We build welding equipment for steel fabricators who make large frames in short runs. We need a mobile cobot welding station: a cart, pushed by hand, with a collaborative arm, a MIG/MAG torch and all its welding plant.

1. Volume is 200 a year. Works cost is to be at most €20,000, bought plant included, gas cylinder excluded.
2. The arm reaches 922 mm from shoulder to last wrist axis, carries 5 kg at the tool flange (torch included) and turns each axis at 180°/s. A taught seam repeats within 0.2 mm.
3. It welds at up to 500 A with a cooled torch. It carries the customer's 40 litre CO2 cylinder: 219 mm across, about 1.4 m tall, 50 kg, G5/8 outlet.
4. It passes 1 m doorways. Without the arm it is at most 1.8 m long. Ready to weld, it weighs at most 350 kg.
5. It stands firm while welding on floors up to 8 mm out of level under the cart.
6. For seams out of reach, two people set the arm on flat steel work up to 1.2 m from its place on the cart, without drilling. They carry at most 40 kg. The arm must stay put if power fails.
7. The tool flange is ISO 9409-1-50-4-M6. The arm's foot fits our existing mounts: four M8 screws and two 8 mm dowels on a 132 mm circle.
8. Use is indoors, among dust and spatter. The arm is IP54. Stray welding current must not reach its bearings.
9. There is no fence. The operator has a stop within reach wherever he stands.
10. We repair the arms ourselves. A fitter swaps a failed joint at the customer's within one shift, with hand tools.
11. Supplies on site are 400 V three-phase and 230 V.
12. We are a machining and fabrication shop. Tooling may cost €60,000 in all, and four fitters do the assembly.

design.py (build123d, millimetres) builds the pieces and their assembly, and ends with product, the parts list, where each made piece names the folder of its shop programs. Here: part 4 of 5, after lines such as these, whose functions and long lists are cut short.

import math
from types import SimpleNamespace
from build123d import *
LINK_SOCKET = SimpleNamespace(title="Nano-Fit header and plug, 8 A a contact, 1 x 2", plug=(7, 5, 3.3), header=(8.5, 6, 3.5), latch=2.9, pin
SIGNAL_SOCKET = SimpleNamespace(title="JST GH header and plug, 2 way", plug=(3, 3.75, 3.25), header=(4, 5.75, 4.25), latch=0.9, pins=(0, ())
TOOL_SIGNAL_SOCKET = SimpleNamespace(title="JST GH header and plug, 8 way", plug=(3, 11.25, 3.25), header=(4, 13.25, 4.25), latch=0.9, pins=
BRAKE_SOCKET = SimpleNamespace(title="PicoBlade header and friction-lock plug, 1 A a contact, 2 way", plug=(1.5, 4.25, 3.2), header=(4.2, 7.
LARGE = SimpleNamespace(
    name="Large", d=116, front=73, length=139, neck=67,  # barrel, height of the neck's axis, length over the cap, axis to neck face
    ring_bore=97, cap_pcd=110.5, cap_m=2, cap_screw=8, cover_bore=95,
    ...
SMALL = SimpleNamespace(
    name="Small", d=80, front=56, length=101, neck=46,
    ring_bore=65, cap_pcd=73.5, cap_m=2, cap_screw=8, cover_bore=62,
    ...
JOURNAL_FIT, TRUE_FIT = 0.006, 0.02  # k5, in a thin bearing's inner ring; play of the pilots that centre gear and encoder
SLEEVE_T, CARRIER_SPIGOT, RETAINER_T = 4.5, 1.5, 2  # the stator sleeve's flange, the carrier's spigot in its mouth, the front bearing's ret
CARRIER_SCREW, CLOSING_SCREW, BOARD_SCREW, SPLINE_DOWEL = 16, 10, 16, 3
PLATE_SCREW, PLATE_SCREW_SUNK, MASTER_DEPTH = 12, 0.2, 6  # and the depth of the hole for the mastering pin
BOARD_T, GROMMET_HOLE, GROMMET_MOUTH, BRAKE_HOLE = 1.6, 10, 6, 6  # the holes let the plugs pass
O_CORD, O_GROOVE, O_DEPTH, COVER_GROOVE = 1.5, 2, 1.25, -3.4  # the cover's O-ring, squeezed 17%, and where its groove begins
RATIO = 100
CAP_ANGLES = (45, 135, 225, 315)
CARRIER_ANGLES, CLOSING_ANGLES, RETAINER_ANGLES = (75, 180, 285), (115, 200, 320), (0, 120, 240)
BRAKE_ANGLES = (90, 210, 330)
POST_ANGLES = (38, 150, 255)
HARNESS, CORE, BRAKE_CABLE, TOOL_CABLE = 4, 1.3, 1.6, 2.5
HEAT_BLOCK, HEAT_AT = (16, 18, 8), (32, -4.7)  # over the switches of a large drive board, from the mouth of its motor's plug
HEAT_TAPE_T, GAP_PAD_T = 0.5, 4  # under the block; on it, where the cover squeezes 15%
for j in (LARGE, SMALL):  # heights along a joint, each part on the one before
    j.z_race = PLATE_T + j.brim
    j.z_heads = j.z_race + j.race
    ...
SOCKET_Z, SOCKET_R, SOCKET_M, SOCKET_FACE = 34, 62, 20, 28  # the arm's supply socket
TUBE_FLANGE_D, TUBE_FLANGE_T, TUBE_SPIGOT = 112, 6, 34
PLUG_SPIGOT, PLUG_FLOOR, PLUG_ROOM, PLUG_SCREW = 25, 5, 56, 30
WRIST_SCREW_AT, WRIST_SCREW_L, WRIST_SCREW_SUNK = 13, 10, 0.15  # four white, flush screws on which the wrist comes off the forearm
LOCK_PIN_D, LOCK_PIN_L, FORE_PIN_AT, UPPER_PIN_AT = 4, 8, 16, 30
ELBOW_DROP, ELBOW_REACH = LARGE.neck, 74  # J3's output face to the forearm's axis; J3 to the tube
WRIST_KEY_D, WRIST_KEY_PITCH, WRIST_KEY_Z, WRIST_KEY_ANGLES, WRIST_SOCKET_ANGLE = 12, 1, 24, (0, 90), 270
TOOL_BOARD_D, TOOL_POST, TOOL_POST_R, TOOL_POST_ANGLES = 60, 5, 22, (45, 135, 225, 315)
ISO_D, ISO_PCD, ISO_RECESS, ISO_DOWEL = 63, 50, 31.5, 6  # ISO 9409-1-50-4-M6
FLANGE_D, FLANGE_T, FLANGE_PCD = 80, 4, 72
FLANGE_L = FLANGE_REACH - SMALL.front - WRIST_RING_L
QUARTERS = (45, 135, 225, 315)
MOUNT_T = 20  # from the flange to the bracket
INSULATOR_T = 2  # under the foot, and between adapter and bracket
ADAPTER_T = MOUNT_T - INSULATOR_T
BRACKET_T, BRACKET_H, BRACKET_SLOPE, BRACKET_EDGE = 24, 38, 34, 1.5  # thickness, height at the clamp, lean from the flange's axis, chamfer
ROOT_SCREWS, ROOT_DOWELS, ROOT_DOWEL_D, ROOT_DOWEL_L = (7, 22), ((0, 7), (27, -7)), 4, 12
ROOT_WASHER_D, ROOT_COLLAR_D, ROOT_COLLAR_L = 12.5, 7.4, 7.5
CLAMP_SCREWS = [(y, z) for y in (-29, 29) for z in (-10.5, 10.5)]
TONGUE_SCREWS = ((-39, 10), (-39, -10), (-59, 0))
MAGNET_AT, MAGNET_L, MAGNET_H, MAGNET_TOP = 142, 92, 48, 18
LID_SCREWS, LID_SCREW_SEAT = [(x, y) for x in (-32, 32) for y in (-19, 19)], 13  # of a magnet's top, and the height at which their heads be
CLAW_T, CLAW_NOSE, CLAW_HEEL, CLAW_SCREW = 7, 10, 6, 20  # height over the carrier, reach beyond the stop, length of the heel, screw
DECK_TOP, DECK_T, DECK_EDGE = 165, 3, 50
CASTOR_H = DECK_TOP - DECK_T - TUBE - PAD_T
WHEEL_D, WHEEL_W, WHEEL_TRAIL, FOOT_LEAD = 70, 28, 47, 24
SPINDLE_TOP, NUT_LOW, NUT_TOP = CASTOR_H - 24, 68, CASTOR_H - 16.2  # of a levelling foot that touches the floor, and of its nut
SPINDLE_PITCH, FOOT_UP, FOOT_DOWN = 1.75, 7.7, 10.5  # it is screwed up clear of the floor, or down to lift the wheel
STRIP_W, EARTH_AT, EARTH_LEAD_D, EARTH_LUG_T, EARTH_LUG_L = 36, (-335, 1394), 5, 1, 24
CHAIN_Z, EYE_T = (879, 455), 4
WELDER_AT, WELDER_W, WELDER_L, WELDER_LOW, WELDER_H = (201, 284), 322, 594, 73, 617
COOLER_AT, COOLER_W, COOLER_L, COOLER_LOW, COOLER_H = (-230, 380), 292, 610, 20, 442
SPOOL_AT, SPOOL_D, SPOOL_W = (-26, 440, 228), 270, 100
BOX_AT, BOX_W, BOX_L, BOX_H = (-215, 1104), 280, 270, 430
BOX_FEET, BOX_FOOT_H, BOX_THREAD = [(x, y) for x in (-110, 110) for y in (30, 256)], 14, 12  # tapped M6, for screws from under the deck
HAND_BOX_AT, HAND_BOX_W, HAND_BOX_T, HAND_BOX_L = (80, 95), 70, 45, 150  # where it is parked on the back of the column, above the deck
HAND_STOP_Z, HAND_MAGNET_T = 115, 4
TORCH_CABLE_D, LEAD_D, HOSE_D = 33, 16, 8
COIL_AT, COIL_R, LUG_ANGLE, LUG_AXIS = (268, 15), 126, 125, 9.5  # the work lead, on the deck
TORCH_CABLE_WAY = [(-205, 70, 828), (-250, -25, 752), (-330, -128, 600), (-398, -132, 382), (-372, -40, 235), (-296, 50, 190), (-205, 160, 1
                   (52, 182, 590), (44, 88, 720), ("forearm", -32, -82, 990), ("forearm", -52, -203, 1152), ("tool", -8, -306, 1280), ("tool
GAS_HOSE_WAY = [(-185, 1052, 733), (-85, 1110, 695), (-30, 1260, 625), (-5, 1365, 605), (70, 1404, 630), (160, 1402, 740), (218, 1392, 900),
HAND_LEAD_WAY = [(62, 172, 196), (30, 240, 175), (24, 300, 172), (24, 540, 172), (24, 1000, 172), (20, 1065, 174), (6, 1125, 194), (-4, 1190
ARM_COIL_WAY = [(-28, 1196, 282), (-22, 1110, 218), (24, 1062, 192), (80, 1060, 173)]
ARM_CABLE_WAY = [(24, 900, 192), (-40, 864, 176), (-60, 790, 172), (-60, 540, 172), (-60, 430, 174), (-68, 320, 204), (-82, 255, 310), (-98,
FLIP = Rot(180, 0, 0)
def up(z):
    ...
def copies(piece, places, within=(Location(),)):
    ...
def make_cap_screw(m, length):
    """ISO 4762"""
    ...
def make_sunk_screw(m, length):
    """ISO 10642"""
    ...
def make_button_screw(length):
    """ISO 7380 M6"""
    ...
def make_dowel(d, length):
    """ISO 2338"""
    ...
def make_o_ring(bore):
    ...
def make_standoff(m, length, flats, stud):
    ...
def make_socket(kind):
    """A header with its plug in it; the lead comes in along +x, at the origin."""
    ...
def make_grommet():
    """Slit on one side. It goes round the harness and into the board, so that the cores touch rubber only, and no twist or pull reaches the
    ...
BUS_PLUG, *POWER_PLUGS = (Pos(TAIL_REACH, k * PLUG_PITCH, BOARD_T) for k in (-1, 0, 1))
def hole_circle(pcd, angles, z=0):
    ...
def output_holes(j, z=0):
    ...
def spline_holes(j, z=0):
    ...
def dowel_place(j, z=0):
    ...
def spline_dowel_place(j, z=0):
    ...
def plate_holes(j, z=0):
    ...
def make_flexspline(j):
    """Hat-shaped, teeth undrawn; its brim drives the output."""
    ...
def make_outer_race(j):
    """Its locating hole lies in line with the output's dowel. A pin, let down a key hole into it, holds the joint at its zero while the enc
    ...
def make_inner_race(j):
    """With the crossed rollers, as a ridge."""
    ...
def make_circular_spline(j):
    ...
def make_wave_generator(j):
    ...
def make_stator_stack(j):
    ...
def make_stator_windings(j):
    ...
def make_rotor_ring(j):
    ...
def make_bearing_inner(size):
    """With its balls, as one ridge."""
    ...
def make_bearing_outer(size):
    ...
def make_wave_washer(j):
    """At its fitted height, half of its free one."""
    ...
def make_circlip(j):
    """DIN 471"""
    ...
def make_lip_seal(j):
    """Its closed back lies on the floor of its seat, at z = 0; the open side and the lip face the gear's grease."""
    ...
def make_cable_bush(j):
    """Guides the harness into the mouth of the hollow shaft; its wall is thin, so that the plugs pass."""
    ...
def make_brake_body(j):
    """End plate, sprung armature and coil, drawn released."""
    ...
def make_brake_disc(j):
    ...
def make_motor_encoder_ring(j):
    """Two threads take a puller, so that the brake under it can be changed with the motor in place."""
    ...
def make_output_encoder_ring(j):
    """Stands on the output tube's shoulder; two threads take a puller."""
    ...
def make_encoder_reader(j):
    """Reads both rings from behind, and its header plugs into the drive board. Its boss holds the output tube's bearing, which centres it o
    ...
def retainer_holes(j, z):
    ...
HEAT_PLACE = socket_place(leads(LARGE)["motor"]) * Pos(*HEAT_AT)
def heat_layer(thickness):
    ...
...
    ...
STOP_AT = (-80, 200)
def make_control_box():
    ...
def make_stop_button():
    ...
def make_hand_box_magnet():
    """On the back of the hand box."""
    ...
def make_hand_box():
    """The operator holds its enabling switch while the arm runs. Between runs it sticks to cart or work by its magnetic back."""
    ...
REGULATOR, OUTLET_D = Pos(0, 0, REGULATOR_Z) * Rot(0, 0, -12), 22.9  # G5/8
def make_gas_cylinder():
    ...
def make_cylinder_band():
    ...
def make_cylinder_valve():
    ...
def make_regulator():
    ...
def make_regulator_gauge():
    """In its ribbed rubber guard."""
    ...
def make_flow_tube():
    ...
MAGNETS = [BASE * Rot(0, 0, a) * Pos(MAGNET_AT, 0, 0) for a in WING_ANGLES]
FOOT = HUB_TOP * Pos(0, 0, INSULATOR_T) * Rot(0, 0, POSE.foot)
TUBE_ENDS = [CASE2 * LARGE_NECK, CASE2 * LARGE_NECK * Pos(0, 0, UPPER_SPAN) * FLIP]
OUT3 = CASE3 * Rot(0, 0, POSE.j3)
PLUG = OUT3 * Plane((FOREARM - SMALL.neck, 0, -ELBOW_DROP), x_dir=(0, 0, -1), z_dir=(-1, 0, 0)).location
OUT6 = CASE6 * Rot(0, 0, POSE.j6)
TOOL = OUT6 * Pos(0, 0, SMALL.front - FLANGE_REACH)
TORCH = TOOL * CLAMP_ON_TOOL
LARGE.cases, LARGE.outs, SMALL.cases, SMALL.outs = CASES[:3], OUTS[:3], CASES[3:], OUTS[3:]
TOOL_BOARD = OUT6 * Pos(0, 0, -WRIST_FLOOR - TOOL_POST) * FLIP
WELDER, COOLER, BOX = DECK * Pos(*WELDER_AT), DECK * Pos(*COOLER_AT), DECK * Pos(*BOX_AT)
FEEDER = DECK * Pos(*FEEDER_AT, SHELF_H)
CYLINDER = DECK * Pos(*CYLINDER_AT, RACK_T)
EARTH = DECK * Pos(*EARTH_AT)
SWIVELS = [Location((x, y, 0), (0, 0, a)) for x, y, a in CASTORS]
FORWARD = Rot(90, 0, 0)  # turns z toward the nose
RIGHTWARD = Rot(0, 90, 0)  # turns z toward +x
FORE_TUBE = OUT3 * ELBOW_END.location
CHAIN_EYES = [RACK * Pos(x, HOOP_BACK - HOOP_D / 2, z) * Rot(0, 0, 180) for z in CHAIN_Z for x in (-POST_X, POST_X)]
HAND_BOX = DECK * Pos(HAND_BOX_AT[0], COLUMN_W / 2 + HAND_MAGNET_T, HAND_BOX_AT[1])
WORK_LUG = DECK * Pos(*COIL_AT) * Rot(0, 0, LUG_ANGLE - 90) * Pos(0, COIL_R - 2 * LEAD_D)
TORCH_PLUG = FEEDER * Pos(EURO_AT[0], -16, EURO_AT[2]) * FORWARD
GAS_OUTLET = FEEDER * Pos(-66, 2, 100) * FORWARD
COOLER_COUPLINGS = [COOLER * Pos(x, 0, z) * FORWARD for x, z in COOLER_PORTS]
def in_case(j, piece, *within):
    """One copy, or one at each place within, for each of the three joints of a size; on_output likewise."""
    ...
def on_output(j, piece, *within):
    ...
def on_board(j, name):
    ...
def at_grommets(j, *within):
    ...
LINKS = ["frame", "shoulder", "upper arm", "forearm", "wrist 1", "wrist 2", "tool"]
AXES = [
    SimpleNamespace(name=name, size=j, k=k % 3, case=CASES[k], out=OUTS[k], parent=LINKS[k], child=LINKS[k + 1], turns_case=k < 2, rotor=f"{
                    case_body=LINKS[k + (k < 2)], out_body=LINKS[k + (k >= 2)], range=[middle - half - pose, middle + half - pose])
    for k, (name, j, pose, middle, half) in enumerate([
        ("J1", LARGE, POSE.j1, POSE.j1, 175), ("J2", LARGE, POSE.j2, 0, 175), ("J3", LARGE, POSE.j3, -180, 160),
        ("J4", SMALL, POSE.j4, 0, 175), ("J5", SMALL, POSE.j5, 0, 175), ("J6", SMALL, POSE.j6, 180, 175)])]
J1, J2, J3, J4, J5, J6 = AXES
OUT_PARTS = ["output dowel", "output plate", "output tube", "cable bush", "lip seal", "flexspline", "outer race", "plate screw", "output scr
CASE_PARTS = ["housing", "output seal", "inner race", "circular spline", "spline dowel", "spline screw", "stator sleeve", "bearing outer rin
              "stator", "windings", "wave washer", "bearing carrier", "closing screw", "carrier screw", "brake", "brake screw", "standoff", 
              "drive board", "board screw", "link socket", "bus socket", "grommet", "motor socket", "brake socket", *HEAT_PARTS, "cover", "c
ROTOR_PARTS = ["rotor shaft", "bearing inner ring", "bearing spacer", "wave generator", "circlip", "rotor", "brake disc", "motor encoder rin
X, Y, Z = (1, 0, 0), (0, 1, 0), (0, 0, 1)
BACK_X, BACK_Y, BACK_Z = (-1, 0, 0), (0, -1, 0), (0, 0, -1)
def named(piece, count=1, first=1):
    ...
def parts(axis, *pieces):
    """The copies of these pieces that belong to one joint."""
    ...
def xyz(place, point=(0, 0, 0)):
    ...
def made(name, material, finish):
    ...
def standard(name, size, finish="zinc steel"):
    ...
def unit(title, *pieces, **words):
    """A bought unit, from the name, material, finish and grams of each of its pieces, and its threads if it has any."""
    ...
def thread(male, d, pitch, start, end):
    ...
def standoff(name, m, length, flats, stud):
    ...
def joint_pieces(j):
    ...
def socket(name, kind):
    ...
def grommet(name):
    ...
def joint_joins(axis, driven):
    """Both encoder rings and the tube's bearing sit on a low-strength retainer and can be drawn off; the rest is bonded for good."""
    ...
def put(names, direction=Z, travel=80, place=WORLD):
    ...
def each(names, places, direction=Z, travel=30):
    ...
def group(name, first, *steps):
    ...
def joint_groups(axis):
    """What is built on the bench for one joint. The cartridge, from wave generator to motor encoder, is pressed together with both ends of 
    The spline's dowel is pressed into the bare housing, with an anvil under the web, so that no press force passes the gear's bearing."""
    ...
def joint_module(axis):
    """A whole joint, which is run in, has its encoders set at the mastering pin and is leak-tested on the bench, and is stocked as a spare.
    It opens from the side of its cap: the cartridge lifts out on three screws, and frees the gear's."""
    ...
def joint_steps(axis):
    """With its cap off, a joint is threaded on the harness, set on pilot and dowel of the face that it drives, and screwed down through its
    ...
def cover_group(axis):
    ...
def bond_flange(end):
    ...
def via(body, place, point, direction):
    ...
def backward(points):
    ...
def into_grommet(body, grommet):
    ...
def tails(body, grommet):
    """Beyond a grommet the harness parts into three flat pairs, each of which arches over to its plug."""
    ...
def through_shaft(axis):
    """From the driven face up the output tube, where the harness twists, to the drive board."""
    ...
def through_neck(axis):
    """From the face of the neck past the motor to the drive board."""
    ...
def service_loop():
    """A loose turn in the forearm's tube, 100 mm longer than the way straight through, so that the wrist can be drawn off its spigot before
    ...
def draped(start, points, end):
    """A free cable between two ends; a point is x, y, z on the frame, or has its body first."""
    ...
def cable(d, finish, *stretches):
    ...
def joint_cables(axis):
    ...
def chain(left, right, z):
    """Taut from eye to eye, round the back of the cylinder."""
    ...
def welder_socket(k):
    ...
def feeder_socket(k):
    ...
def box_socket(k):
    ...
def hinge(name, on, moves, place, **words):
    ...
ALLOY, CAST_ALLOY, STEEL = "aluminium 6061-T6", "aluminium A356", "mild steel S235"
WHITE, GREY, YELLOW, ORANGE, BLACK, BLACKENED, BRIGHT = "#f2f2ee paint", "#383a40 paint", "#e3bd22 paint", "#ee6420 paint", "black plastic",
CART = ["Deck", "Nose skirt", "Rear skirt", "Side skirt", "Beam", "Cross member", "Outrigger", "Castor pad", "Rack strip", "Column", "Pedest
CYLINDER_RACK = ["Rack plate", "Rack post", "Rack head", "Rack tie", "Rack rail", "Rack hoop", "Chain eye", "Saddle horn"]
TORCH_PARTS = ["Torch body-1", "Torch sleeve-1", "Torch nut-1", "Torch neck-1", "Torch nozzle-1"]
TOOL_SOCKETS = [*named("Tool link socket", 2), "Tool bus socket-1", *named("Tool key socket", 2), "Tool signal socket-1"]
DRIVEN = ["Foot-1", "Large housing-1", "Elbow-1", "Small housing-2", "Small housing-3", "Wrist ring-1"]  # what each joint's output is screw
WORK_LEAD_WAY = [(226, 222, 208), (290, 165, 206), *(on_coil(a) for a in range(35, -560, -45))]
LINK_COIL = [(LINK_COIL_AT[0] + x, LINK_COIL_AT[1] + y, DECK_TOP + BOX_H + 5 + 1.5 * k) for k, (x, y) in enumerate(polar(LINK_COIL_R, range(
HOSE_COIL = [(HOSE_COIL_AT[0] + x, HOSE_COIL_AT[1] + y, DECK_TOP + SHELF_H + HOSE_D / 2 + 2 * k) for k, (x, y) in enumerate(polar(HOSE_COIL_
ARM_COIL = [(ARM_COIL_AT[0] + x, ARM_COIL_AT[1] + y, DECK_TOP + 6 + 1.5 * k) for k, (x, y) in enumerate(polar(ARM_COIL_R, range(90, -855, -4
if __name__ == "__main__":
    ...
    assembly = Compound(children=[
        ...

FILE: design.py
        *in_case(LARGE, make_stator_stack(LARGE), up(LARGE.z_stack)),  # Large stator
        *in_case(LARGE, make_stator_windings(LARGE), up(LARGE.z_stack)),  # Large windings
        *in_case(LARGE, make_wave_washer(LARGE), up(LARGE.z_rear_bearing + LARGE.bearing[2])),  # Large wave washer
        *in_case(LARGE, make_large_bearing_carrier()),  # Large bearing carrier
        *in_case(LARGE, make_cap_screw(LARGE.carrier_m, CLOSING_SCREW), *hole_circle(LARGE.carrier_pcd, CLOSING_ANGLES, LARGE.z_brake)),  # Large closing screw
        *in_case(LARGE, make_cap_screw(LARGE.carrier_m, CARRIER_SCREW), *hole_circle(LARGE.carrier_pcd, CARRIER_ANGLES, LARGE.z_brake)),  # Large carrier screw
        *in_case(LARGE, make_brake_body(LARGE), up(LARGE.z_brake)),  # Large brake
        *in_case(LARGE, make_cap_screw(LARGE.small_m, LARGE.brake_screw), *hole_circle(LARGE.brake_pcd, BRAKE_ANGLES, LARGE.z_brake + LARGE.brake_w)),  # Large brake screw
        *in_case(LARGE, make_standoff(LARGE.small_m, LARGE.post, LARGE.post_af, LARGE.stud), *hole_circle(LARGE.post_pcd, POST_ANGLES, LARGE.z_brake)),  # Large standoff
        *in_case(LARGE, make_encoder_reader(LARGE), up(LARGE.z_reader)),  # Large encoder reader
        *in_case(LARGE, make_bearing_outer(LARGE.tube_bearing), up(LARGE.z_tube_bearing)),  # Large tube bearing outer ring
        *in_case(LARGE, make_large_drive_board(), up(LARGE.z_board)),  # Large drive board
        *in_case(LARGE, make_cap_screw(LARGE.small_m, BOARD_SCREW), *hole_circle(LARGE.post_pcd, POST_ANGLES, LARGE.z_board + BOARD_T)),  # Large board screw
        *in_case(LARGE, make_socket(LINK_SOCKET), *at_grommets(LARGE, *POWER_PLUGS)),  # Large link socket
        *in_case(LARGE, make_socket(SIGNAL_SOCKET), *at_grommets(LARGE, BUS_PLUG)),  # Large bus socket
        *in_case(LARGE, make_grommet(), *at_grommets(LARGE)),  # Large grommet
        *in_case(LARGE, make_socket(LARGE.motor_socket), on_board(LARGE, "motor")),  # Large motor socket
        *in_case(LARGE, make_socket(BRAKE_SOCKET), on_board(LARGE, "brake")),  # Large brake socket
        *in_case(LARGE, heat_layer(HEAT_TAPE_T), up(LARGE.z_board) * HEAT_PLACE),  # Large heat tape
        *in_case(LARGE, make_large_heat_block(), up(LARGE.z_board + HEAT_TAPE_T) * HEAT_PLACE),  # Large heat block
        *in_case(LARGE, heat_layer(GAP_PAD_T), up(LARGE.z_board + HEAT_TAPE_T + HEAT_BLOCK[2]) * HEAT_PLACE),  # Large gap pad
        *in_case(LARGE, make_large_cover(), up(LARGE.z_rim)),  # Large cover
        *in_case(LARGE, make_o_ring(LARGE.room - 2 * O_DEPTH), up(LARGE.z_rim + COVER_GROOVE + O_GROOVE / 2)),  # Large cover O-ring
        *in_case(LARGE, make_large_cap_ring(), up(LARGE.z_rim)),  # Large cap ring
        *in_case(LARGE, make_sunk_screw(LARGE.cap_m, LARGE.cap_screw), *hole_circle(LARGE.cap_pcd, CAP_ANGLES, LARGE.length)),  # Large cap screw
        *in_case(LARGE, make_large_rotor_shaft()),  # Large rotor shaft
        *in_case(LARGE, make_bearing_inner(LARGE.bearing), up(LARGE.z_bearing), up(LARGE.z_rear_bearing)),  # Large bearing inner ring
        *in_case(LARGE, make_large_bearing_spacer()),  # Large bearing spacer
        *in_case(LARGE, make_wave_generator(LARGE)),  # Large wave generator
        *in_case(LARGE, make_circlip(LARGE), up(LARGE.z_cam)),  # Large circlip
        *in_case(LARGE, make_rotor_ring(LARGE), up(LARGE.z_stack)),  # Large rotor
        *in_case(LARGE, make_brake_disc(LARGE), up(LARGE.z_brake)),  # Large brake disc
        *in_case(LARGE, make_motor_encoder_ring(LARGE)),  # Large motor encoder ring
        *copies(make_tube_flange(), TUBE_ENDS),  # Tube flange
        *copies(make_dowel(LARGE.dowel, 10), TUBE_ENDS, dowel_place(LARGE, -LARGE.dowel_in)),  # Tube flange dowel
        *copies(make_cap_screw(LARGE.m, 12), TUBE_ENDS, output_holes(LARGE, TUBE_FLANGE_T)),  # Tube flange screw
        *copies(make_sealing_band(), TUBE_ENDS),  # Sealing band
        TUBE_ENDS[0] * make_upper_arm_tube(),  # Upper arm tube-1
        *copies(make_dowel(LOCK_PIN_D, LOCK_PIN_L), [*(end * UPPER_PIN for end in TUBE_ENDS), OUT3 * ELBOW_PIN], [up(-LOCK_PIN_L)]),  # Lock pin
        OUT3 * make_elbow(),  # Elbow-1
        FORE_TUBE * make_forearm_tube(),  # Forearm tube-1
        PLUG * make_forearm_plug(),  # Forearm plug-1
        PLUG * dowel_place(SMALL, -SMALL.dowel_in)[0] * make_dowel(SMALL.dowel, 8),  # Plug dowel-1
        *copies(make_cap_screw(SMALL.m, PLUG_SCREW), [PLUG], output_holes(SMALL, PLUG_SPIGOT)),  # Plug screw
        *copies(make_sunk_screw(3, WRIST_SCREW_L), [PLUG * place for place in WRIST_SCREWS], [up(-WRIST_SCREW_SUNK)]),  # Wrist screw
        *on_output(SMALL, make_dowel(SMALL.dowel, SMALL.dowel_l), *dowel_place(SMALL, -SMALL.dowel_in)),  # Small output dowel
        *on_output(SMALL, make_small_output_plate()),  # Small output plate
        *on_output(SMALL, make_small_output_tube()),  # Small output tube
        *on_output(SMALL, make_cable_bush(SMALL)),  # Small cable bush
        *on_output(SMALL, make_lip_seal(SMALL), up(SMALL.z_seal)),  # Small lip seal
        *on_output(SMALL, make_flexspline(SMALL)),  # Small flexspline
        *on_output(SMALL, make_outer_race(SMALL)),  # Small outer race
        *on_output(SMALL, make_sunk_screw(SMALL.plate_m, PLATE_SCREW), *(place * FLIP for place in plate_holes(SMALL, PLATE_SCREW_SUNK))),  # Small plate screw
        *on_output(SMALL, make_cap_screw(SMALL.m, SMALL.out_screw), *output_holes(SMALL, SMALL.z_heads)),  # Small output screw
        *on_output(SMALL, make_output_encoder_ring(SMALL)),  # Small output encoder ring
        *on_output(SMALL, make_bearing_inner(SMALL.tube_bearing), up(SMALL.z_tube_bearing)),  # Small tube bearing inner ring
        *in_case(SMALL, make_small_housing()),  # Small housing
        *in_case(SMALL, make_small_output_seal()),  # Small output seal
        *in_case(SMALL, make_inner_race(SMALL)),  # Small inner race
        *in_case(SMALL, make_circular_spline(SMALL)),  # Small circular spline
        *in_case(SMALL, make_dowel(SPLINE_DOWEL, SMALL.spline_dowel), spline_dowel_place(SMALL, SMALL.z_web - SMALL.spline_dowel / 2)),  # Small spline dowel
        *in_case(SMALL, make_bearing_outer(SMALL.bearing), up(SMALL.z_bearing), up(SMALL.z_rear_bearing)),  # Small bearing outer ring
        *in_case(SMALL, make_small_bearing_retainer(), up(SMALL.z_retainer)),  # Small bearing retainer
        *in_case(SMALL, make_sunk_screw(SMALL.retainer_m, SMALL.retainer_screw), *retainer_holes(SMALL, SMALL.z_retainer + RETAINER_T)),  # Small retainer screw
        *in_case(SMALL, make_cap_screw(SMALL.m, SMALL.spline_screw), *spline_holes(SMALL, SMALL.z_seat)),  # Small spline screw
        *in_case(SMALL, make_small_stator_sleeve()),  # Small stator sleeve
        *in_case(SMALL, make_stator_stack(SMALL), up(SMALL.z_stack)),  # Small stator
        *in_case(SMALL, make_stator_windings(SMALL), up(SMALL.z_stack)),  # Small windings
        *in_case(SMALL, make_wave_washer(SMALL), up(SMALL.z_rear_bearing + SMALL.bearing[2])),  # Small wave washer
        *in_case(SMALL, make_small_bearing_carrier()),  # Small bearing carrier
        *in_case(SMALL, make_cap_screw(SMALL.carrier_m, CLOSING_SCREW), *hole_circle(SMALL.carrier_pcd, CLOSING_ANGLES, SMALL.z_brake)),  # Small closing screw
        *in_case(SMALL, make_cap_screw(SMALL.carrier_m, CARRIER_SCREW), *hole_circle(SMALL.carrier_pcd, CARRIER_ANGLES, SMALL.z_brake)),  # Small carrier screw
        *in_case(SMALL, make_brake_body(SMALL), up(SMALL.z_brake)),  # Small brake
        *in_case(SMALL, make_cap_screw(SMALL.small_m, SMALL.brake_screw), *hole_circle(SMALL.brake_pcd, BRAKE_ANGLES, SMALL.z_brake + SMALL.brake_w)),  # Small brake screw
        *in_case(SMALL, make_standoff(SMALL.small_m, SMALL.post, SMALL.post_af, SMALL.stud), *hole_circle(SMALL.post_pcd, POST_ANGLES, SMALL.z_brake)),  # Small standoff
        *in_case(SMALL, make_encoder_reader(SMALL), up(SMALL.z_reader)),  # Small encoder reader
        *in_case(SMALL, make_bearing_outer(SMALL.tube_bearing), up(SMALL.z_tube_bearing)),  # Small tube bearing outer ring
        *in_case(SMALL, make_small_drive_board(), up(SMALL.z_board)),  # Small drive board
        *in_case(SMALL, make_cap_screw(SMALL.small_m, BOARD_SCREW), *hole_circle(SMALL.post_pcd, POST_ANGLES, SMALL.z_board + BOARD_T)),  # Small board screw
        *in_case(SMALL, make_socket(LINK_SOCKET), *at_grommets(SMALL, *POWER_PLUGS)),  # Small link socket
        *in_case(SMALL, make_socket(SIGNAL_SOCKET), *at_grommets(SMALL, BUS_PLUG)),  # Small bus socket
        *in_case(SMALL, make_grommet(), *at_grommets(SMALL)),  # Small grommet
        *in_case(SMALL, make_socket(SMALL.motor_socket), on_board(SMALL, "motor")),  # Small motor socket
        *in_case(SMALL, make_socket(BRAKE_SOCKET), on_board(SMALL, "brake")),  # Small brake socket
        *in_case(SMALL, make_small_cover(), up(SMALL.z_rim)),  # Small cover
        *in_case(SMALL, make_o_ring(SMALL.room - 2 * O_DEPTH), up(SMALL.z_rim + COVER_GROOVE + O_GROOVE / 2)),  # Small cover O-ring
        *in_case(SMALL, make_small_cap_ring(), up(SMALL.z_rim)),  # Small cap ring
        *in_case(SMALL, make_sunk_screw(SMALL.cap_m, SMALL.cap_screw), *hole_circle(SMALL.cap_pcd, CAP_ANGLES, SMALL.length)),  # Small cap screw
        *in_case(SMALL, make_small_rotor_shaft()),  # Small rotor shaft
        *in_case(SMALL, make_bearing_inner(SMALL.bearing), up(SMALL.z_bearing), up(SMALL.z_rear_bearing)),  # Small bearing inner ring
        *in_case(SMALL, make_small_bearing_spacer()),  # Small bearing spacer
        *in_case(SMALL, make_wave_generator(SMALL)),  # Small wave generator
        *in_case(SMALL, make_circlip(SMALL), up(SMALL.z_cam)),  # Small circlip
        *in_case(SMALL, make_rotor_ring(SMALL), up(SMALL.z_stack)),  # Small rotor
        *in_case(SMALL, make_brake_disc(SMALL), up(SMALL.z_brake)),  # Small brake disc
        *in_case(SMALL, make_motor_encoder_ring(SMALL)),  # Small motor encoder ring
        OUT6 * make_wrist_ring(),  # Wrist ring-1
        *copies(make_wrist_key(), [OUT6], WRIST_PORTS[:2]),  # Wrist key
        OUT6 * WRIST_PORTS[2] * make_tool_socket(),  # Tool socket-1
        *copies(make_standoff(2.5, TOOL_POST, 4.5, TOOL_STUD), [TOOL_BOARD], hole_circle(2 * TOOL_POST_R, TOOL_POST_ANGLES[1::2], -TOOL_POST)),  # Tool standoff
        TOOL_BOARD * make_tool_board(),  # Tool board-1
        *copies(make_cap_screw(2.5, 5), [TOOL_BOARD], hole_circle(2 * TOOL_POST_R, TOOL_POST_ANGLES[1::2], BOARD_T)),  # Tool board screw
        *copies(make_socket(LINK_SOCKET), [TOOL_BOARD * TOOL_GROMMET], POWER_PLUGS),  # Tool link socket
        TOOL_BOARD * TOOL_GROMMET * BUS_PLUG * make_socket(SIGNAL_SOCKET),  # Tool bus socket-1
        TOOL_BOARD * TOOL_GROMMET * make_grommet(),  # Tool grommet-1
        *copies(make_socket(SIGNAL_SOCKET), [TOOL_BOARD], TOOL_SIGNAL_PLACES[:2]),  # Tool key socket
        TOOL_BOARD * TOOL_SIGNAL_PLACES[2] * make_socket(TOOL_SIGNAL_SOCKET),  # Tool signal socket-1
        TOOL * make_tool_flange(),  # Tool flange-1
        *copies(make_sunk_screw(3, 10), [TOOL * place * FLIP for place in hole_circle(FLANGE_PCD, QUARTERS, FLANGE_L - FLANGE_T)]),  # Tool flange screw
        TOOL * make_torch_adapter(),  # Torch adapter-1
        TOOL * ISO_DOWEL_PLACE * up(-7) * make_dowel(ISO_DOWEL, 14),  # Adapter dowel-1
        *copies(make_cap_screw(6, 20), [TOOL * place * FLIP for place in hole_circle(ISO_PCD, QUARTERS, ADAPTER_SEAT)]),  # Adapter screw
        *copies(make_cap_screw(6, 20), [TOOL * Pos(x, 0, ROOT_SEAT) for x in ROOT_SCREWS]),  # Bracket screw
        *copies(make_insulating_washer(6.2, ROOT_COLLAR_D, ROOT_COLLAR_L, ROOT_WASHER_D), [TOOL * Pos(x, 0, ROOT_SEAT - INSULATOR_T) for x in ROOT_SCREWS]),  # Bracket washer
        TOOL * up(-MOUNT_T) * make_torch_insulator(),  # Torch insulator-1
        *copies(make_dowel(ROOT_DOWEL_D - TRUE_FIT, ROOT_DOWEL_L), [TOOL * Pos(x, y, -ADAPTER_T - (INSULATOR_T + ROOT_DOWEL_L) / 2) for x, y in ROOT_DOWELS]),  # Bracket dowel
        TORCH * make_torch_bracket(),  # Torch bracket-1
        TORCH * Pos(INDEX_POINTS[0][0], -BRACKET_T / 2, INDEX_POINTS[0][1]) * FORWARD * make_button_screw(12),  # Blanking screw-1
        TORCH * make_clamp_seat(),  # Clamp seat-1
        *copies(make_cap_screw(5, 20), [TORCH * Pos(x, BRACKET_T / 2 - 4, z) * SIDEWAYS for x, z in TONGUE_SCREWS]),  # Tongue screw
        TORCH * make_clamp_cap(),  # Clamp cap-1
        *copies(make_cap_screw(6, 20), [TORCH * Pos(CLAMP_HEAD, y, z) * RIGHTWARD for y, z in CLAMP_SCREWS]),  # Clamp screw
        TORCH * make_torch_body(),  # Torch body-1
        TORCH * make_torch_sleeve(),  # Torch sleeve-1
        TORCH * make_torch_nut(),  # Torch nut-1
        TORCH * make_torch_neck(),  # Torch neck-1
        TORCH * NOZZLE * make_torch_nozzle(),  # Torch nozzle-1
        WELDER * make_welder_case(),  # Welder case-1
        WELDER * make_welder_front(),  # Welder front-1
        WELDER * make_welder_panel(),  # Welder panel-1
        WELDER * make_welder_grille(),  # Welder grille-1
        *copies(make_welder_key(), [WELDER * PANEL.location * Pos(x, y, 2) for x, y in WELDER_KEYS]),  # Welder key
        *copies(make_welder_key(), [WELDER * PANEL.location * Pos(x, y, 2) for x, y in WELDER_MODE_KEYS]),  # Welder mode key
        WELDER * PANEL.location * Pos(17, 47, 2) * make_welder_display(),  # Welder display-1
        WELDER * PANEL.location * Pos(*WELDER_KNOB, 2) * make_knob(),  # Welder knob-1
        *copies(make_welder_handle(), [WELDER * Pos(0, y, WELDER_H) for y in (135, 480)]),  # Welder handle
        WELDER * Pos(87, 88, WELDER_H) * make_welder_eye(),  # Welder eye-1
        WELDER * make_welder_chassis(),  # Welder chassis-1
        WELDER * Pos(0, 12, 128) * make_work_plug(),  # Work plug-1
        WORK_LUG * make_work_lug(),  # Work lug-1
        WORK_LUG * make_lead_tie(),  # Lead tie-1
        COOLER * make_cooler_cover(),  # Cooler cover-1
        COOLER * make_cooler_front(),  # Cooler front-1
        COOLER * make_cooler_window(),  # Cooler window-1
        *copies(make_cooler_handle(), [COOLER * Pos(0, y, COOLER_H) for y in (48, 545)]),  # Cooler handle
        COOLER * Pos(-10, 120, COOLER_H) * make_cooler_cap(),  # Cooler cap-1
        COOLER * Pos(-126, 0, 409) * FORWARD * make_cooler_switch(),  # Cooler switch-1
        *copies(make_hose_coupling(), COOLER_COUPLINGS),  # Cooler coupling
        COOLER_COUPLINGS[0] * Location((0, 0, 14), (0, 0, -22)) * make_coupling_cap(),  # Return cap-1
        COOLER_COUPLINGS[1] * Location((0, 0, 8), (0, 0, 16)) * make_coupling_cap(),  # Supply cap-1
        FEEDER * make_feeder_frame(),  # Feeder frame-1
        FEEDER * make_feeder_panel(),  # Feeder panel-1
        FEEDER * make_feeder_plate(),  # Feeder plate-1
        FEEDER * make_feeder_drive(),  # Feeder drive-1
        *copies(make_knob(), [FEEDER * FEEDER_PANEL.location * Pos(x, y, 1.5) for x, y in FEEDER_DIALS] + [FEEDER * Pos(EURO_AT[0], 40, 210) * FORWARD, FEEDER * Pos(-28, 2, 100) * FORWARD]),  # Feeder knob
        GAS_OUTLET * make_hose_coupling(),  # Feeder gas outlet-1
        TORCH_PLUG * make_torch_plug(),  # Torch plug-1

        FEEDER * Pos(*SPOOL_AT) * RIGHTWARD * make_spool(),  # Spool-1
        FEEDER * Pos(*SPOOL_AT) * RIGHTWARD * make_spool_wire(),  # Spool wire-1
        FEEDER * Pos(*SPOOL_AT) * RIGHTWARD * make_spool_nut(),  # Spool nut-1
        BOX * make_control_box(),  # Control box-1
        BOX * Pos(*STOP_AT, BOX_H) * make_stop_button(),  # Stop button-1
        *copies(make_cap_screw(6, 12), [BOX * Pos(x, y, -DECK_T) * FLIP for x, y in BOX_FEET]),  # Control box screw
        HAND_BOX * make_hand_box(),  # Hand box-1
        HAND_BOX * up(HAND_BOX_L / 2) * SIDEWAYS * make_hand_box_magnet(),  # Hand box magnet-1
        HAND_BOX * Pos(0, HAND_BOX_T, HAND_STOP_Z) * SIDEWAYS * make_stop_button(),  # Hand stop button-1
        CYLINDER * make_gas_cylinder(),  # Gas cylinder-1
        *copies(make_cylinder_band(), [CYLINDER * Pos(0, 0, z) for z in (360, 1087)]),  # Cylinder band
        CYLINDER * make_cylinder_valve(),  # Cylinder valve-1
        CYLINDER * REGULATOR * make_regulator(),  # Regulator-1
        CYLINDER * REGULATOR * Pos(96, -30, 68) * FORWARD * make_regulator_gauge(),  # Regulator gauge-1
        CYLINDER * REGULATOR * Pos(148, -22, 26) * make_flow_tube(),  # Flow tube-1
    ])

    product = {
        "name": "Mobile cobot welding station",
        "yearly": 200,
        "pieces": {
            **{name: entry for piece in CART for name, entry in made(piece, STEEL, GREY).items()},
            **{name: entry for piece in CYLINDER_RACK for name, entry in made(piece, STEEL, YELLOW).items()},
            **unit("levelling castor 70, plate 94, 400 kg", ("Castor plate", "steel", "#e4e0d0 paint", 600),
                   ("Castor body", "aluminium", "#e4e0d0 paint", 900, thread(False, 12, SPINDLE_PITCH, (-FOOT_LEAD, 0, NUT_LOW), (-FOOT_LEAD, 0, NUT_TOP))),
                   ("Castor wheel", "PA6", BLACK, 120), ("Castor foot", "steel, rubber pad", "black rubber", 300, thread(True, 12, SPINDLE_PITCH, (0, 0, 58), (0, 0, SPINDLE_TOP)))),
            **standard("Castor screw", "ISO4762 M8x16"), **standard("Rack bolt", "ISO4762 M8x16"),
            **unit("ring terminal 6 mm2, M8", ("Earth lug", "copper", "copper", 3)), **standard("Earth screw", "ISO4762 M8x12"), **standard("Earth nut", "ISO4032 M8"),
            **made("Base carrier", ALLOY, BRIGHT), **made("Nameplate", "aluminium 5052-H32", "black anodised"), **made("Insulating plate", "phenolic laminate", "#d8d4c4 plastic"),
            **unit("permanent lifting magnet 100 kg, breakaway 350 kg, with locking lever",
                   ("Magnet body", "steel, neodymium", "nickel", 2100, *(thread(False, 6, 1, xyz(screw, (0, 0, -12)), xyz(screw, (0, 0, -24))) for screw in MAGNET_SCREWS),
                    *(thread(False, 4, 0.7, (x, y, MAGNET_H), (x, y, MAGNET_H - 10)) for x, y in LID_SCREWS)),
                   ("Magnet top", "aluminium", "#c8182c paint", 240), ("Magnet lever", "steel, plastic grip", BLACK, 180)),
            **standard("Magnet top screw", "ISO4762 M4x20", BLACKENED), **standard("Foot bolt", "ISO4762 M8x35", BLACKENED),
            **standard("Magnet screw", "ISO4762 M6x20", "stainless steel"), **standard("Magnet washer", "ISO7089 M6", "stainless steel"),
            **made("Base claw", STEEL, "zinc steel"), **standard("Claw screw", f"ISO4762 M6x{CLAW_SCREW}"),
            **unit("zirconia dowel 8 x 20", ("Foot dowel", "ceramic", "white plastic", 6)),
            **unit("insulating shoulder washer M8, 15 x 2, collar 6", ("Insulating washer", "PPS-GF40", BLACK, 1)),
            **made("Foot", ALLOY, WHITE),
            **unit("circular connector M20 with cable plug, 48 V 20 A and bus", ("Base socket", "zinc", "nickel", 70, thread(True, SOCKET_M, 1.5, (0, 0, 0), (0, 0, -10)))),
            **joint_pieces(LARGE), **joint_pieces(SMALL), **made("Large heat block", ALLOY, BRIGHT),
            **unit(f"insulating thermal tape {HEAT_BLOCK[0]} x {HEAT_BLOCK[1]} x {HEAT_TAPE_T}, adhesive on both sides, 1.5 W/mK", ("Large heat tape", "acrylic, ceramic filled", "white plastic", 0.3)),
            **unit(f"soft thermal gap pad {HEAT_BLOCK[0]} x {HEAT_BLOCK[1]} x {GAP_PAD_T}, adhesive on one side, 6 W/mK", ("Large gap pad", "silicone", "#9a9da2 rubber", 4)),
            **made("Tube flange", ALLOY, BRIGHT), **made("Upper arm tube", ALLOY, WHITE), **made("Sealing band", "rubber EPDM", "#9a9da2 rubber"),
            **standard("Tube flange dowel", "ISO2338 4x10", "steel"), **standard("Tube flange screw", "ISO4762 M4x12", BLACKENED), **standard("Lock pin", f"ISO2338 {LOCK_PIN_D}x{LOCK_PIN_L}", WHITE),
            **made("Elbow", CAST_ALLOY, WHITE), **made("Forearm tube", ALLOY, WHITE), **made("Forearm plug", ALLOY, BRIGHT),
            **standard("Plug dowel", "ISO2338 3x8", "steel"), **standard("Plug screw", f"ISO4762 M3x{PLUG_SCREW}", BLACKENED), **standard("Wrist screw", f"ISO10642 M3x{WRIST_SCREW_L}", WHITE),
            **made("Wrist ring", ALLOY, BRIGHT), **made("Tool board", "FR4", "green"), **made("Tool flange", ALLOY, BRIGHT),
            **unit("sealed push key, body M12 x 1", ("Wrist key", "stainless steel", BLACK, 4, thread(True, WRIST_KEY_D, WRIST_KEY_PITCH, (0, 0, -0.4), (0, 0, -10)))),
            **unit("circular socket, 8 pin, 24 V 1.5 A, body M12 x 1", ("Tool socket", "brass", "nickel", 5, thread(True, WRIST_KEY_D, WRIST_KEY_PITCH, (0, 0, 0), (0, 0, -10)))),
            **standoff("Tool standoff", 2.5, TOOL_POST, 4.5, TOOL_STUD), **standard("Tool board screw", "ISO4762 M2.5x5"),
            **socket("Tool link socket", LINK_SOCKET), **socket("Tool bus socket", SIGNAL_SOCKET), **grommet("Tool grommet"),
            **socket("Tool key socket", SIGNAL_SOCKET), **socket("Tool signal socket", TOOL_SIGNAL_SOCKET),
            **standard("Tool flange screw", "ISO10642 M3x10", "stainless steel"),
            **made("Torch adapter", ALLOY, BRIGHT), **made("Torch bracket", ALLOY, BRIGHT), **made("Clamp seat", ALLOY, BRIGHT), **made("Clamp cap", ALLOY, BRIGHT),
            **standard("Adapter dowel", "ISO2338 6x14", "steel"), **standard("Adapter screw", "ISO4762 M6x20", BLACKENED), **standard("Bracket screw", "ISO4762 M6x20", BLACKENED),
            **made("Torch insulator", "phenolic laminate", "#d8d4c4 plastic"), **unit("insulating shoulder washer M6, 12.5 x 2, collar 7.5", ("Bracket washer", "PPS-GF40", BLACK, 0.5)),
            **unit("zirconia dowel 4 x 12", ("Bracket dowel", "ceramic", "white plastic", 1)), **standard("Blanking screw", "ISO7380 M6x12", "stainless steel"),
            **standard("Tongue screw", "ISO4762 M5x20", BLACKENED), **standard("Clamp screw", "ISO4762 M6x20", BLACKENED),
            **unit("water-cooled robot MIG torch 500 A, 22 degree neck", ("Torch body", "polymer, brass", "#26262b plastic", 620), ("Torch sleeve", "aluminium", BRIGHT, 180),
                   ("Torch nut", "PA6-GF30", BLACK, 130), ("Torch neck", "stainless steel, copper", "stainless steel", 330), ("Torch nozzle", "copper", "chrome", 140)),
            **unit("Euro torch plug with kink guard", ("Torch plug", "polymer, brass", BLACK, 320, thread(False, EURO_D, 2, (0, 0, -10), (0, 0, 0)))),
            **unit("pulse MIG/MAG inverter welder 500 A, 400 V, on castors", ("Welder case", "steel sheet", ORANGE, 42000), ("Welder front", "ABS", BLACK, 1400),
                   ("Welder panel", "steel sheet", "#8b9096 paint", 400), ("Welder grille", "ABS", "#ee6420 plastic", 450), ("Welder key", "PET", "#f2642c plastic", 1),
                   ("Welder mode key", "PET", "#38b858 plastic", 1), ("Welder display", "glass", "#44484c plastic", 20), ("Welder knob", "ABS", "#f2642c plastic", 12),
                   ("Welder handle", "PA6", BLACK, 200), ("Welder eye", "steel", "zinc steel", 60), ("Welder chassis", "steel, PA6", BLACK, 2400), ("Work plug", "rubber, brass", "#3c3c40 rubber", 180)),
            **unit("copper cable lug 70 mm2, M10", ("Work lug", "copper", "copper", 45)), **unit("cable tie 4.8 x 200", ("Lead tie", "PA6", "white plastic", 1)),
            **unit("torch water cooler 10 litre, 230 V 370 W", ("Cooler cover", "steel sheet", "#a02c58 paint", 17000), ("Cooler front", "steel sheet", "#101014 paint", 900),
                   ("Cooler window", "PP", "#b8c8d8 plastic", 20), ("Cooler handle", "PA6", BLACK, 90), ("Cooler cap", "PP", BLACK, 30), ("Cooler switch", "PA6", "red plastic", 8),
                   ("Cooler coupling", "brass", "nickel", 35), ("Return cap", "TPE", "#e02840 plastic", 3), ("Supply cap", "TPE", "#1c58b0 plastic", 3)),
            **unit("four-roll MIG feeder 24 V with full spool", ("Feeder frame", "steel sheet", ORANGE, 7500), ("Feeder panel", "aluminium", "#a8b468 paint", 40),
                   ("Feeder drive", "aluminium, steel", "#8c8880 paint", 3800, thread(True, EURO_D, 2, (EURO_AT[0], -4, EURO_AT[2]), (EURO_AT[0], -16, EURO_AT[2]))),
                   ("Feeder plate", "aluminium", BRIGHT, 9), ("Feeder knob", "ABS", BLACK, 12), ("Feeder gas outlet", "brass", "brass", 35),
                   ("Spool nut", "ABS", BLACK, 45), ("Spool", "PS", BLACK, 550), ("Spool wire", "copper-coated steel", "#6a4838 paint", 10000)),
            **unit("robot control box, 230 V in, 48 V 600 W out, with 12 A limiter, 200 W brake chopper, safety relay and emergency stop",
                   ("Control box", "steel sheet", "#cfdadc paint", 9000, *(thread(False, 6, 1, (x, y, 0), (x, y, BOX_THREAD)) for x, y in BOX_FEET)), ("Stop button", "PA6", "red plastic", 60)),
            **standard("Control box screw", "ISO4762 M6x12"),
            **unit("robot hand box with emergency stop and enabling switch, both two-channel, and 4 m spiral lead",
                   ("Hand box", "PC-ABS", "#44484c plastic", 320), ("Hand stop button", "PA6", "red plastic", 60)),
            **unit("neodymium disc magnet 50 x 4", ("Hand box magnet", "neodymium", "nickel", 58)),
            **unit("CO2 gas cylinder 40 litre with valve", ("Gas cylinder", "steel", "#9a9ea6 paint", 48000), ("Cylinder band", "rubber", "black rubber", 400),
                   ("Cylinder valve", "brass", "#54565a paint", 700, thread(True, OUTLET_D, 1.814, xyz(REGULATOR, (21, 0, 0)), xyz(REGULATOR, (32, 0, 0))))),
            **unit("heated CO2 regulator 36 V with flowmeter, G5/8", ("Regulator", "brass", "brass", 1100, thread(False, OUTLET_D, 1.814, (22, 0, 0), (32, 0, 0))),
                   ("Regulator gauge", "steel, rubber guard", "#f08020 rubber", 90), ("Flow tube", "PC", "clear", 25)),
        },
        "bodies": {
            **{link: [name for axis in AXES for name in parts(axis, *(CASE_PARTS if axis.case_body == link else []), *(OUT_PARTS if axis.out_body == link else []))] + more
               for link, more in zip(LINKS, [
                   ["Deck-1"], [],
                   [*named("Tube flange", 2), *named("Tube flange dowel", 2), *named("Tube flange screw", 2 * LARGE.bolts), *named("Sealing band", 2), "Upper arm tube-1", *named("Lock pin", 2)],
                   ["Elbow-1", "Forearm tube-1", "Forearm plug-1", "Plug dowel-1", *named("Plug screw", SMALL.bolts), *named("Wrist screw", 4), "Lock pin-3"], [], [],
                   ["Wrist ring-1", *named("Wrist key", 2), "Tool socket-1", *named("Tool standoff", 2), "Tool board-1", *named("Tool board screw", 2), *TOOL_SOCKETS, "Tool grommet-1",
                    "Tool flange-1", *named("Tool flange screw", 4), "Torch adapter-1", "Adapter dowel-1", *named("Adapter screw", 4),
                    *named("Bracket screw", 2), *named("Bracket washer", 2), *named("Bracket dowel", 2), "Torch insulator-1",
                    "Torch bracket-1", "Blanking screw-1", "Clamp seat-1", *named("Tongue screw", 3), "Clamp cap-1", *named("Clamp screw", 4), *TORCH_PARTS]])},
            **{axis.rotor: parts(axis, *ROTOR_PARTS) for axis in AXES},
            **{f"lever {k}": [f"Magnet lever-{k}"] for k in (1, 2, 3)},
            **{f"castor {part} {k}": [f"Castor {part}-{k}"] for part in ("body", "wheel", "foot") for k in (1, 2, 3, 4)},
            "spool": ["Spool-1", "Spool wire-1"],
        },
        # Every screw but the claws' is set with thread locker, and the arm's still faces, its keys and its sockets with flange sealant; neither stands here as a join
        "joins": [
            *[[name, "Deck-1", "weld"] for name in ["Nose skirt-1", "Rear skirt-1", *named("Side skirt", 2), *named("Beam", 2), *named("Cross member", 5), *named("Outrigger", 8), "Column-1", *named("Shelf leg", 4)]],
            *[[name, beam, "weld"] for beam in named("Beam", 2) for name in ["Nose skirt-1", "Rear skirt-1", *named("Cross member", 5)]],
            *[[name, other, "weld"] for k in (0, 1) for name in named("Outrigger", 4, 4 * k + 1) for other in (f"Beam-{k + 1}", f"Side skirt-{2 - k}")],
            *[[f"Castor pad-{k + 1}", name, "weld"] for k, name in enumerate(["Beam-1", "Beam-2", "Outrigger-4", "Outrigger-8"])],
            *[[f"Rack strip-{k}", name, "weld"] for k, ends in ((1, named("Cross member", 2, 4)), (2, named("Outrigger", 2, 7))) for name in ("Deck-1", *ends)],
            ["Pedestal disc-1", "Column-1", "weld"], *[[name, "Pedestal disc-1", "weld"] for name in named("Base stop", 6)],
            *[[rail, f"Shelf leg-{k}", "weld"] for rail, legs in (("Long shelf rail-1", (1, 2)), ("Long shelf rail-2", (3, 4)), ("Short shelf rail-1", (1, 3)), ("Short shelf rail-2", (2, 4))) for k in legs],
            *[["Shelf top-1", name, "weld"] for name in [*named("Long shelf rail", 2), *named("Short shelf rail", 2)]],
            *[[f"Rack post-{k}", name, "weld"] for k in (1, 2) for name in ("Rack plate-1", "Rack head-1", "Rack tie-1", f"Rack rail-{k}", f"Rack hoop-{k}")],
            *[[f"Rack hoop-{k}", name, "weld"] for k in (1, 2) for name in ("Rack plate-1", f"Rack rail-{k}", f"Chain eye-{k}", f"Chain eye-{k + 2}")],
            *[[name, bar, "weld"] for first, bar in ((1, "Rack tie-1"), (3, "Rack head-1")) for name in named("Saddle horn", 2, first)],
            *[[name, "Pedestal disc-1", "magnet"] for name in named("Magnet body", 3)], ["Hand box magnet-1", "Hand box-1", "glue"], ["Hand box magnet-1", "Column-1", "magnet"],
            ["Nameplate-1", "Base carrier-1", "glue"], *[[name, "Base carrier-1", "glue"] for name in named("Foot dowel", 2)],
            *[join for axis, driven in zip(AXES, DRIVEN) for join in joint_joins(axis, driven)],
            *[join for k in (1, 2) for join in ([f"Tube flange-{k}", "Upper arm tube-1", "glue"], [f"Lock pin-{k}", f"Tube flange-{k}", "press"],
                                                [f"Tube flange dowel-{k}", f"Large housing-{k + 1}", "press"], [f"Bracket dowel-{k}", "Torch adapter-1", "glue"])],
            *[[name, "Upper arm tube-1", "press"] for name in named("Sealing band", 2)],  # they are stretched on, and slide back from the screws by hand
            ["Elbow-1", "Forearm tube-1", "glue"], ["Lock pin-3", "Elbow-1", "press"], ["Plug dowel-1", "Small housing-1", "press"],
            *[[name, "Tool board-1", "solder"] for name in TOOL_SOCKETS],
            ["Adapter dowel-1", "Tool flange-1", "press"], ["Torch sleeve-1", "Clamp seat-1", "clamp"], ["Torch sleeve-1", "Clamp cap-1", "clamp"],
            *[[name, "Deck-1", "rests"] for name in ["Welder chassis-1", "Cooler cover-1", "Work lug-1"]],
            ["Feeder frame-1", "Shelf top-1", "rests"], ["Gas cylinder-1", "Rack plate-1", "rests"], ["Lead tie-1", "Work lug-1", "tie"],
        ],
        "joints": [
            # The arm's whole ranges. On the cart, only the controller's software keeps it off pedestal, deck and plant; the watched limits are still lacking.
            *[hinge(axis.name, axis.parent, axis.child, axis.case, range=axis.range) for axis in AXES],
            *[hinge(axis.rotor, axis.case_body, axis.rotor, axis.case * up(axis.size.z_stack)) for axis in AXES],
            *[hinge(f"magnet {k}", "frame", f"lever {k}", place * up(MAGNET_H), range=[0, 180], holds_by=[f"Magnet lever-{k}", f"Magnet top-{k}"]) for k, place in enumerate(MAGNETS, 1)],
            *[hinge(f"swivel {k}", "frame", f"castor body {k}", place * up(CASTOR_H)) for k, place in enumerate(SWIVELS, 1)],
            *[hinge(f"wheel {k}", f"castor body {k}", f"castor wheel {k}", place * Pos(WHEEL_TRAIL, 0, WHEEL_D / 2) * FORWARD) for k, place in enumerate(SWIVELS, 1)],
            # The feet are drawn just down on the floor. Screwed further, they lift the cart off its wheels and level it.
            *[hinge(f"foot {k}", f"castor body {k}", f"castor foot {k}", place * Pos(-FOOT_LEAD, 0), type="screw", pitch=SPINDLE_PITCH,
                    range=[round(360 * travel / SPINDLE_PITCH) for travel in (-FOOT_DOWN, FOOT_UP)]) for k, place in enumerate(SWIVELS, 1)],
            hinge("spool", "frame", "spool", FEEDER * Pos(*SPOOL_AT) * RIGHTWARD),
        ],
        "couples": [{"follows": axis.rotor, "drive": axis.name, "ratio": RATIO if axis.turns_case else -RATIO, "between": parts(axis, "wave generator", "flexspline"), "unit": True} for axis in AXES],
        # J1 to J3: motor 1.9 N m x 100 x 0.72 = 137 N m lasting, gear 140. Stretched out level, J2 bears 99 N m with the torch and 123 with 5 kg; the drive's 18 A give the 150 N m peak.
        # J4 to J6: motor 0.25 N m x 100 x 0.6 = 15 N m lasting, gear 14. J4 bears 9 N m with the torch or with 5 kg, and 12 with the pull of the torch's cable; 6 A give the 28 N m peak.
        # The controller keeps the six drives together within the supply's 12 A: a large axis has its peak torque up to 120 degrees a second, and reaches 180 with 100 N m.
        "drives": [{"joint": axis.name, "by": parts(axis, "stator", "rotor"), "rated": axis.size.rated, "peak": axis.size.peak, "speed": 180, "brake": True} for axis in AXES],
        # The 5 kg are the arm's whole rating at the flange; torch and mount take 2.5 kg of them
        "tools": [{"on": "Tool flange-1", "at": xyz(TOOL), "payload_kg": 5}],
        # Supply: 400 V three-phase, 40 A, at the welder's inlet, and 230 V, 6 A, at the control box's. The welder gives 500 A for the arc, 24 V 5 A for the feeder,
        #   36 V 4 A for the regulator's heater and 230 V 2 A for the cooler. The control box gives 48 V, limited to 12 A, and the CAN bus to the socket in the foot.
        #   Its brake chopper, on the arm's side of the contactor, takes what the motors feed back from 52 V on; each board has a 51 V suppressor besides.
        # Earth: a green and yellow lead of 6 mm2 runs from the control box to a screw of its own on the deck, on bare steel; the rack is earthed through its bolts, which bear on bare steel too.
        #   The arm carries protective extra-low voltage only and has no earth wire. It is insulated at both ends, from the magnets and from the torch's bracket, so no welding current passes its bearings.
        # Arm: one harness runs from board to board through the hollow shafts, the same from foot to tool: two pairs of 0.5 mm2 for 48 V and 0 V (14 A, so the supply's limit guards it all) and a twisted CAN pair.
        #   Its six fine-stranded FEP cores have no jacket and lie loose, with 10 mm of slack, so that they wind round each other as a joint turns; at each board a rubber grommet grips them.
        #   Each pair has a plug of its own at both ends. A length is tested complete and threaded with its plugs on; the two power plugs are alike, and may change places.
        #   Each drive board has the bridge for its motor (red lead, 18 A peak on J1 to J3, 6 A on J4 to J6) on the six complementary outputs of one timer, an amplifier on the Kelvin taps of each shunt,
        #   a thermistor beside the bridge (J1 to J3 have another in the windings), hybrid polymer capacitors for 12 A or 3 A of ripple, and the header of its encoder reader (3.3 V).
        #   At the rated 16.2 A a large bridge loses about 4 W, which a block and a gap pad take to the cover.
        #   The 48 V brake (yellow lead, 0.25 A) has a switch in each lead, and a read-back. The upper switch holds it at half voltage and a quarter of the heat once it has lifted;
        #   the lower one drops its current into a 58 V clamp, so that it closes at once. Its socket is rated 125 V, and no other plug of the joint goes into it.
        # Tool board: 24 V, 1.5 A through a 2 A resettable fuse for the tool socket, the inputs of the two teaching keys, and the end resistor of the bus.
        # Stop: the button and the enabling switch on the hand box, which the operator carries, and the button on the control box lie in series on two channels.
        #   Each of them, the switch when it is let go, ends arc and wire feed at once, over the robot link,
        #   and ramps the drives down; after 0.5 s the safety relay opens the 48 V contactor and drains the arm's bus through the chopper's resistor, so that the drives are dead and all brakes close.
        #   The brakes give 200 and 25 N m at the joints, 1.6 and 2 times the most that they must hold, and no more than the gears bear again and again.
        "cables": [
            cable(HARNESS, BLACK, [via("frame", FOOT * FOOT_SOCKET, (0, 0, -10), BACK_Z), via("frame", FOOT, (0, 24, SOCKET_Z), BACK_Y), via("frame", FOOT, (0, 0, SOCKET_Z + 24), Z)], through_shaft(J1)),
            cable(HARNESS, BLACK, backward(through_neck(J1))[:-1], through_shaft(J2)),
            cable(HARNESS, BLACK, backward(through_neck(J2)), through_neck(J3)),
            cable(HARNESS, BLACK, backward(through_shaft(J3)), [via("forearm", OUT3, (0, 0, -17), BACK_Z), via("forearm", OUT3, (50, 0, -ELBOW_DROP), X)], service_loop(), through_neck(J4)),
            cable(HARNESS, BLACK, backward(through_shaft(J4))[:-1], through_neck(J5)),
            cable(HARNESS, BLACK, backward(through_shaft(J5))[:-1], through_neck(J6)),
            cable(HARNESS, BLACK, backward(through_shaft(J6)), into_grommet("tool", TOOL_BOARD * TOOL_GROMMET)), *tails("tool", TOOL_BOARD * TOOL_GROMMET),
            *[lead for axis in AXES for lead in joint_cables(axis)],
            *[cable(d, "white plastic", [via("tool", OUT6 * port, (0, 0, -10), BACK_Z), via("tool", TOOL_BOARD * place, (0, 0, SIGNAL_SOCKET.header[2] / 2), X)])
              for d, port, place in zip((BRAKE_CABLE, BRAKE_CABLE, TOOL_CABLE), WRIST_PORTS, TOOL_SIGNAL_PLACES)],
            cable(TORCH_CABLE_D, "#1c1c1e fabric", draped(via("frame", TORCH_PLUG, (0, 0, 146), Z), TORCH_CABLE_WAY, via("tool", TORCH, (0, 0, 201), BACK_Z))),
            cable(LEAD_D, "black rubber", draped(via("frame", WELDER, (0, -28, 86), BACK_Z), WORK_LEAD_WAY, via("frame", WORK_LUG, (0, 0, LUG_AXIS), X))),
            cable(HOSE_D, "#3c8cd8 plastic", draped(via("frame", GAS_OUTLET, (0, 0, 30), Z), [(-262, 272, 778), (-195, 262, 734), (-125, 262, 732), (-104, 262, 785), (-128, 262, 836)], via("frame", TORCH_PLUG, (21, 0, 66), BACK_X))),
            cable(HOSE_D, "#3c8cd8 plastic", draped(via("frame", TORCH_PLUG, (21, 0, 98), X), [(-120, 228, 822), (-88, 226, 742), (-78, 238, 655), (-92, 290, 585)], via("frame", COOLER_COUPLINGS[0], (0, 0, 30), BACK_Z))),
            cable(HOSE_D, "#3c8cd8 plastic", draped(via("frame", TORCH_PLUG, (21, 0, 116), X), [(-98, 212, 836), (-52, 216, 780), (-42, 224, 690), (-56, 236, 595), (-92, 295, 535)], via("frame", COOLER_COUPLINGS[1], (0, 0, 30), BACK_Z))),
            cable(5, BLACK, draped(via("frame", CYLINDER * REGULATOR, (88, -70, -26), BACK_Z), [(294, 1138, 1410), (334, 1108, 1285), (386, 1072, 1170), (412, 1060, 985), (404, 1045, 800), (352, 985, 705)], welder_socket(3))),
            # Gas hose, leads between the cases, and the arm's cable
            cable(HOSE_D, "#2858a8 plastic", draped(feeder_socket(2), [(-312, 868, 736), *HOSE_COIL, *GAS_HOSE_WAY], via("frame", CYLINDER * REGULATOR, (148, -22, -46), Z))),
            cable(LEAD_D, "black rubber", draped(feeder_socket(0), [(-172, 870, 728), (-105, 965, 723), (-5, 1000, 725), (68, 968, 706)], welder_socket(0))),
            cable(10, "black rubber", draped(feeder_socket(1), [(-215, 880, 724), (-120, 1005, 720), (0, 1040, 723), (108, 1000, 702)], welder_socket(1))),
            cable(8, "black rubber", draped(box_socket(1), [(-30, 1246, 550), (-66, 1282, 604), (-124, 1262, 603), *LINK_COIL, (-85, 1160, 622), (19, 1069, 606), (78, 970, 603)], welder_socket(2))),
            cable(8, "black rubber", draped(via("frame", COOLER, (COOLER_INLET[0], COOLER_L + 10, COOLER_INLET[1]), Y), [(-110, 1062, 365), (-20, 1072, 365), (60, 1020, 365)], welder_socket(4))),
            cable(10, "black rubber", draped(box_socket(0), [*ARM_COIL_WAY, *ARM_COIL, *ARM_CABLE_WAY], via("frame", FOOT * FOOT_SOCKET, (0, 0, 52), BACK_Z))),
            cable(12, "black rubber", draped(via("frame", HAND_BOX, (0, HAND_BOX_T / 2, -16), BACK_Z), HAND_LEAD_WAY, backward([box_socket(3)])[0])),
            cable(EARTH_LEAD_D, "#9cc02c plastic", draped(box_socket(4), [xyz(EARTH, (72, 10, 58)), xyz(EARTH, (60, 6, 20))], via("frame", EARTH, (EARTH_LUG_L, 0, EARTH_LEAD_D / 2 + 0.5), BACK_X))),
            # The welding wire, from the spool to the feed rolls
            cable(1.2, "copper", [via("frame", FEEDER * Pos(*SPOOL_AT), (25, -12, 18 - SPOOL_D / 2), (0.1, -1, 0.1)), via("frame", FEEDER, (EURO_AT[0], 194, EURO_AT[2]), (0.1, -1, 0.1))]),
            *[chain(left, right, z) for left, right, z in zip(CHAIN_EYES[::2], CHAIN_EYES[1::2], CHAIN_Z)],
        ],
        "order": [
            {"put": ["Deck-1"]}, *[put(names, BACK_Z) for names in (named("Beam", 2), named("Cross member", 5), named("Outrigger", 8), named("Rack strip", 2), named("Castor pad", 4))],
            put("Nose skirt-1", BACK_Y), put("Rear skirt-1", Y), put("Side skirt-1", X), put("Side skirt-2", BACK_X),
            *[put(names) for names in ("Column-1", "Pedestal disc-1", named("Base stop", 6), named("Shelf leg", 4), named("Long shelf rail", 2), named("Short shelf rail", 2), "Shelf top-1")],
            *[put([f"Castor {part}-{k}" for part in ("plate", "body", "wheel", "foot")], BACK_Z) for k in (1, 2, 3, 4)],
            *[{"put": [name], "path": [[0, 0, -16.5], [2 * x, 2 * y, 0]]} for name, (x, y) in zip(named("Castor screw", 16), CASTOR_SCREWS * 4)],
            group("rack", "Rack plate-1", put(named("Rack post", 2)), put("Rack tie-1", BACK_Y), put("Rack head-1"), put(named("Rack rail", 2)), put(named("Rack hoop", 2), Y),
                  put(named("Chain eye", 4), BACK_Y, 30), put(named("Saddle horn", 4), Y)),
            put("@rack"), put(named("Rack bolt", 4), Z, 30), put("Earth lug-1"), put("Earth screw-1", Z, 30), put("Earth nut-1", BACK_Z, 30),
            *[step for axis in AXES for step in (*joint_groups(axis), joint_module(axis), cover_group(axis))],
            # Both links are bonded and pinned by themselves, and cure in a jig that holds their end faces and dowel holes in line, so that J2, J3 and J4 lie parallel.
            group("upper arm link", "Upper arm tube-1", *bond_flange(0), *bond_flange(1)),
            group("forearm link", "Elbow-1", put("Forearm tube-1", Z, 50, FORE_TUBE), put("Lock pin-3", Z, 20, OUT3 * ELBOW_PIN)),
            group("tool electronics", "Tool board-1", put(TOOL_SOCKETS, Z, 20, TOOL_BOARD)),
            group("wrist", "Wrist ring-1", *[put(names, Z, 40, TOOL_BOARD) for names in (named("Tool standoff", 2), "@tool electronics", named("Tool board screw", 2), "Tool grommet-1")],
                  *each([*named("Wrist key", 2), "Tool socket-1"], [OUT6 * port for port in WRIST_PORTS]),
                  *[put(names, BACK_Z, 30, TOOL) for names in ("Tool flange-1", named("Tool flange screw", 4))],
                  *joint_steps(J6), *joint_steps(J5), *joint_steps(J4),
                  *[put(names, Z, 40, PLUG) for names in ("Plug dowel-1", "Forearm plug-1", named("Plug screw", SMALL.bolts))]),
            group("elbow", "@forearm link", *joint_steps(J3), put("Tube flange dowel-2", Z, 20, TUBE_ENDS[1])),
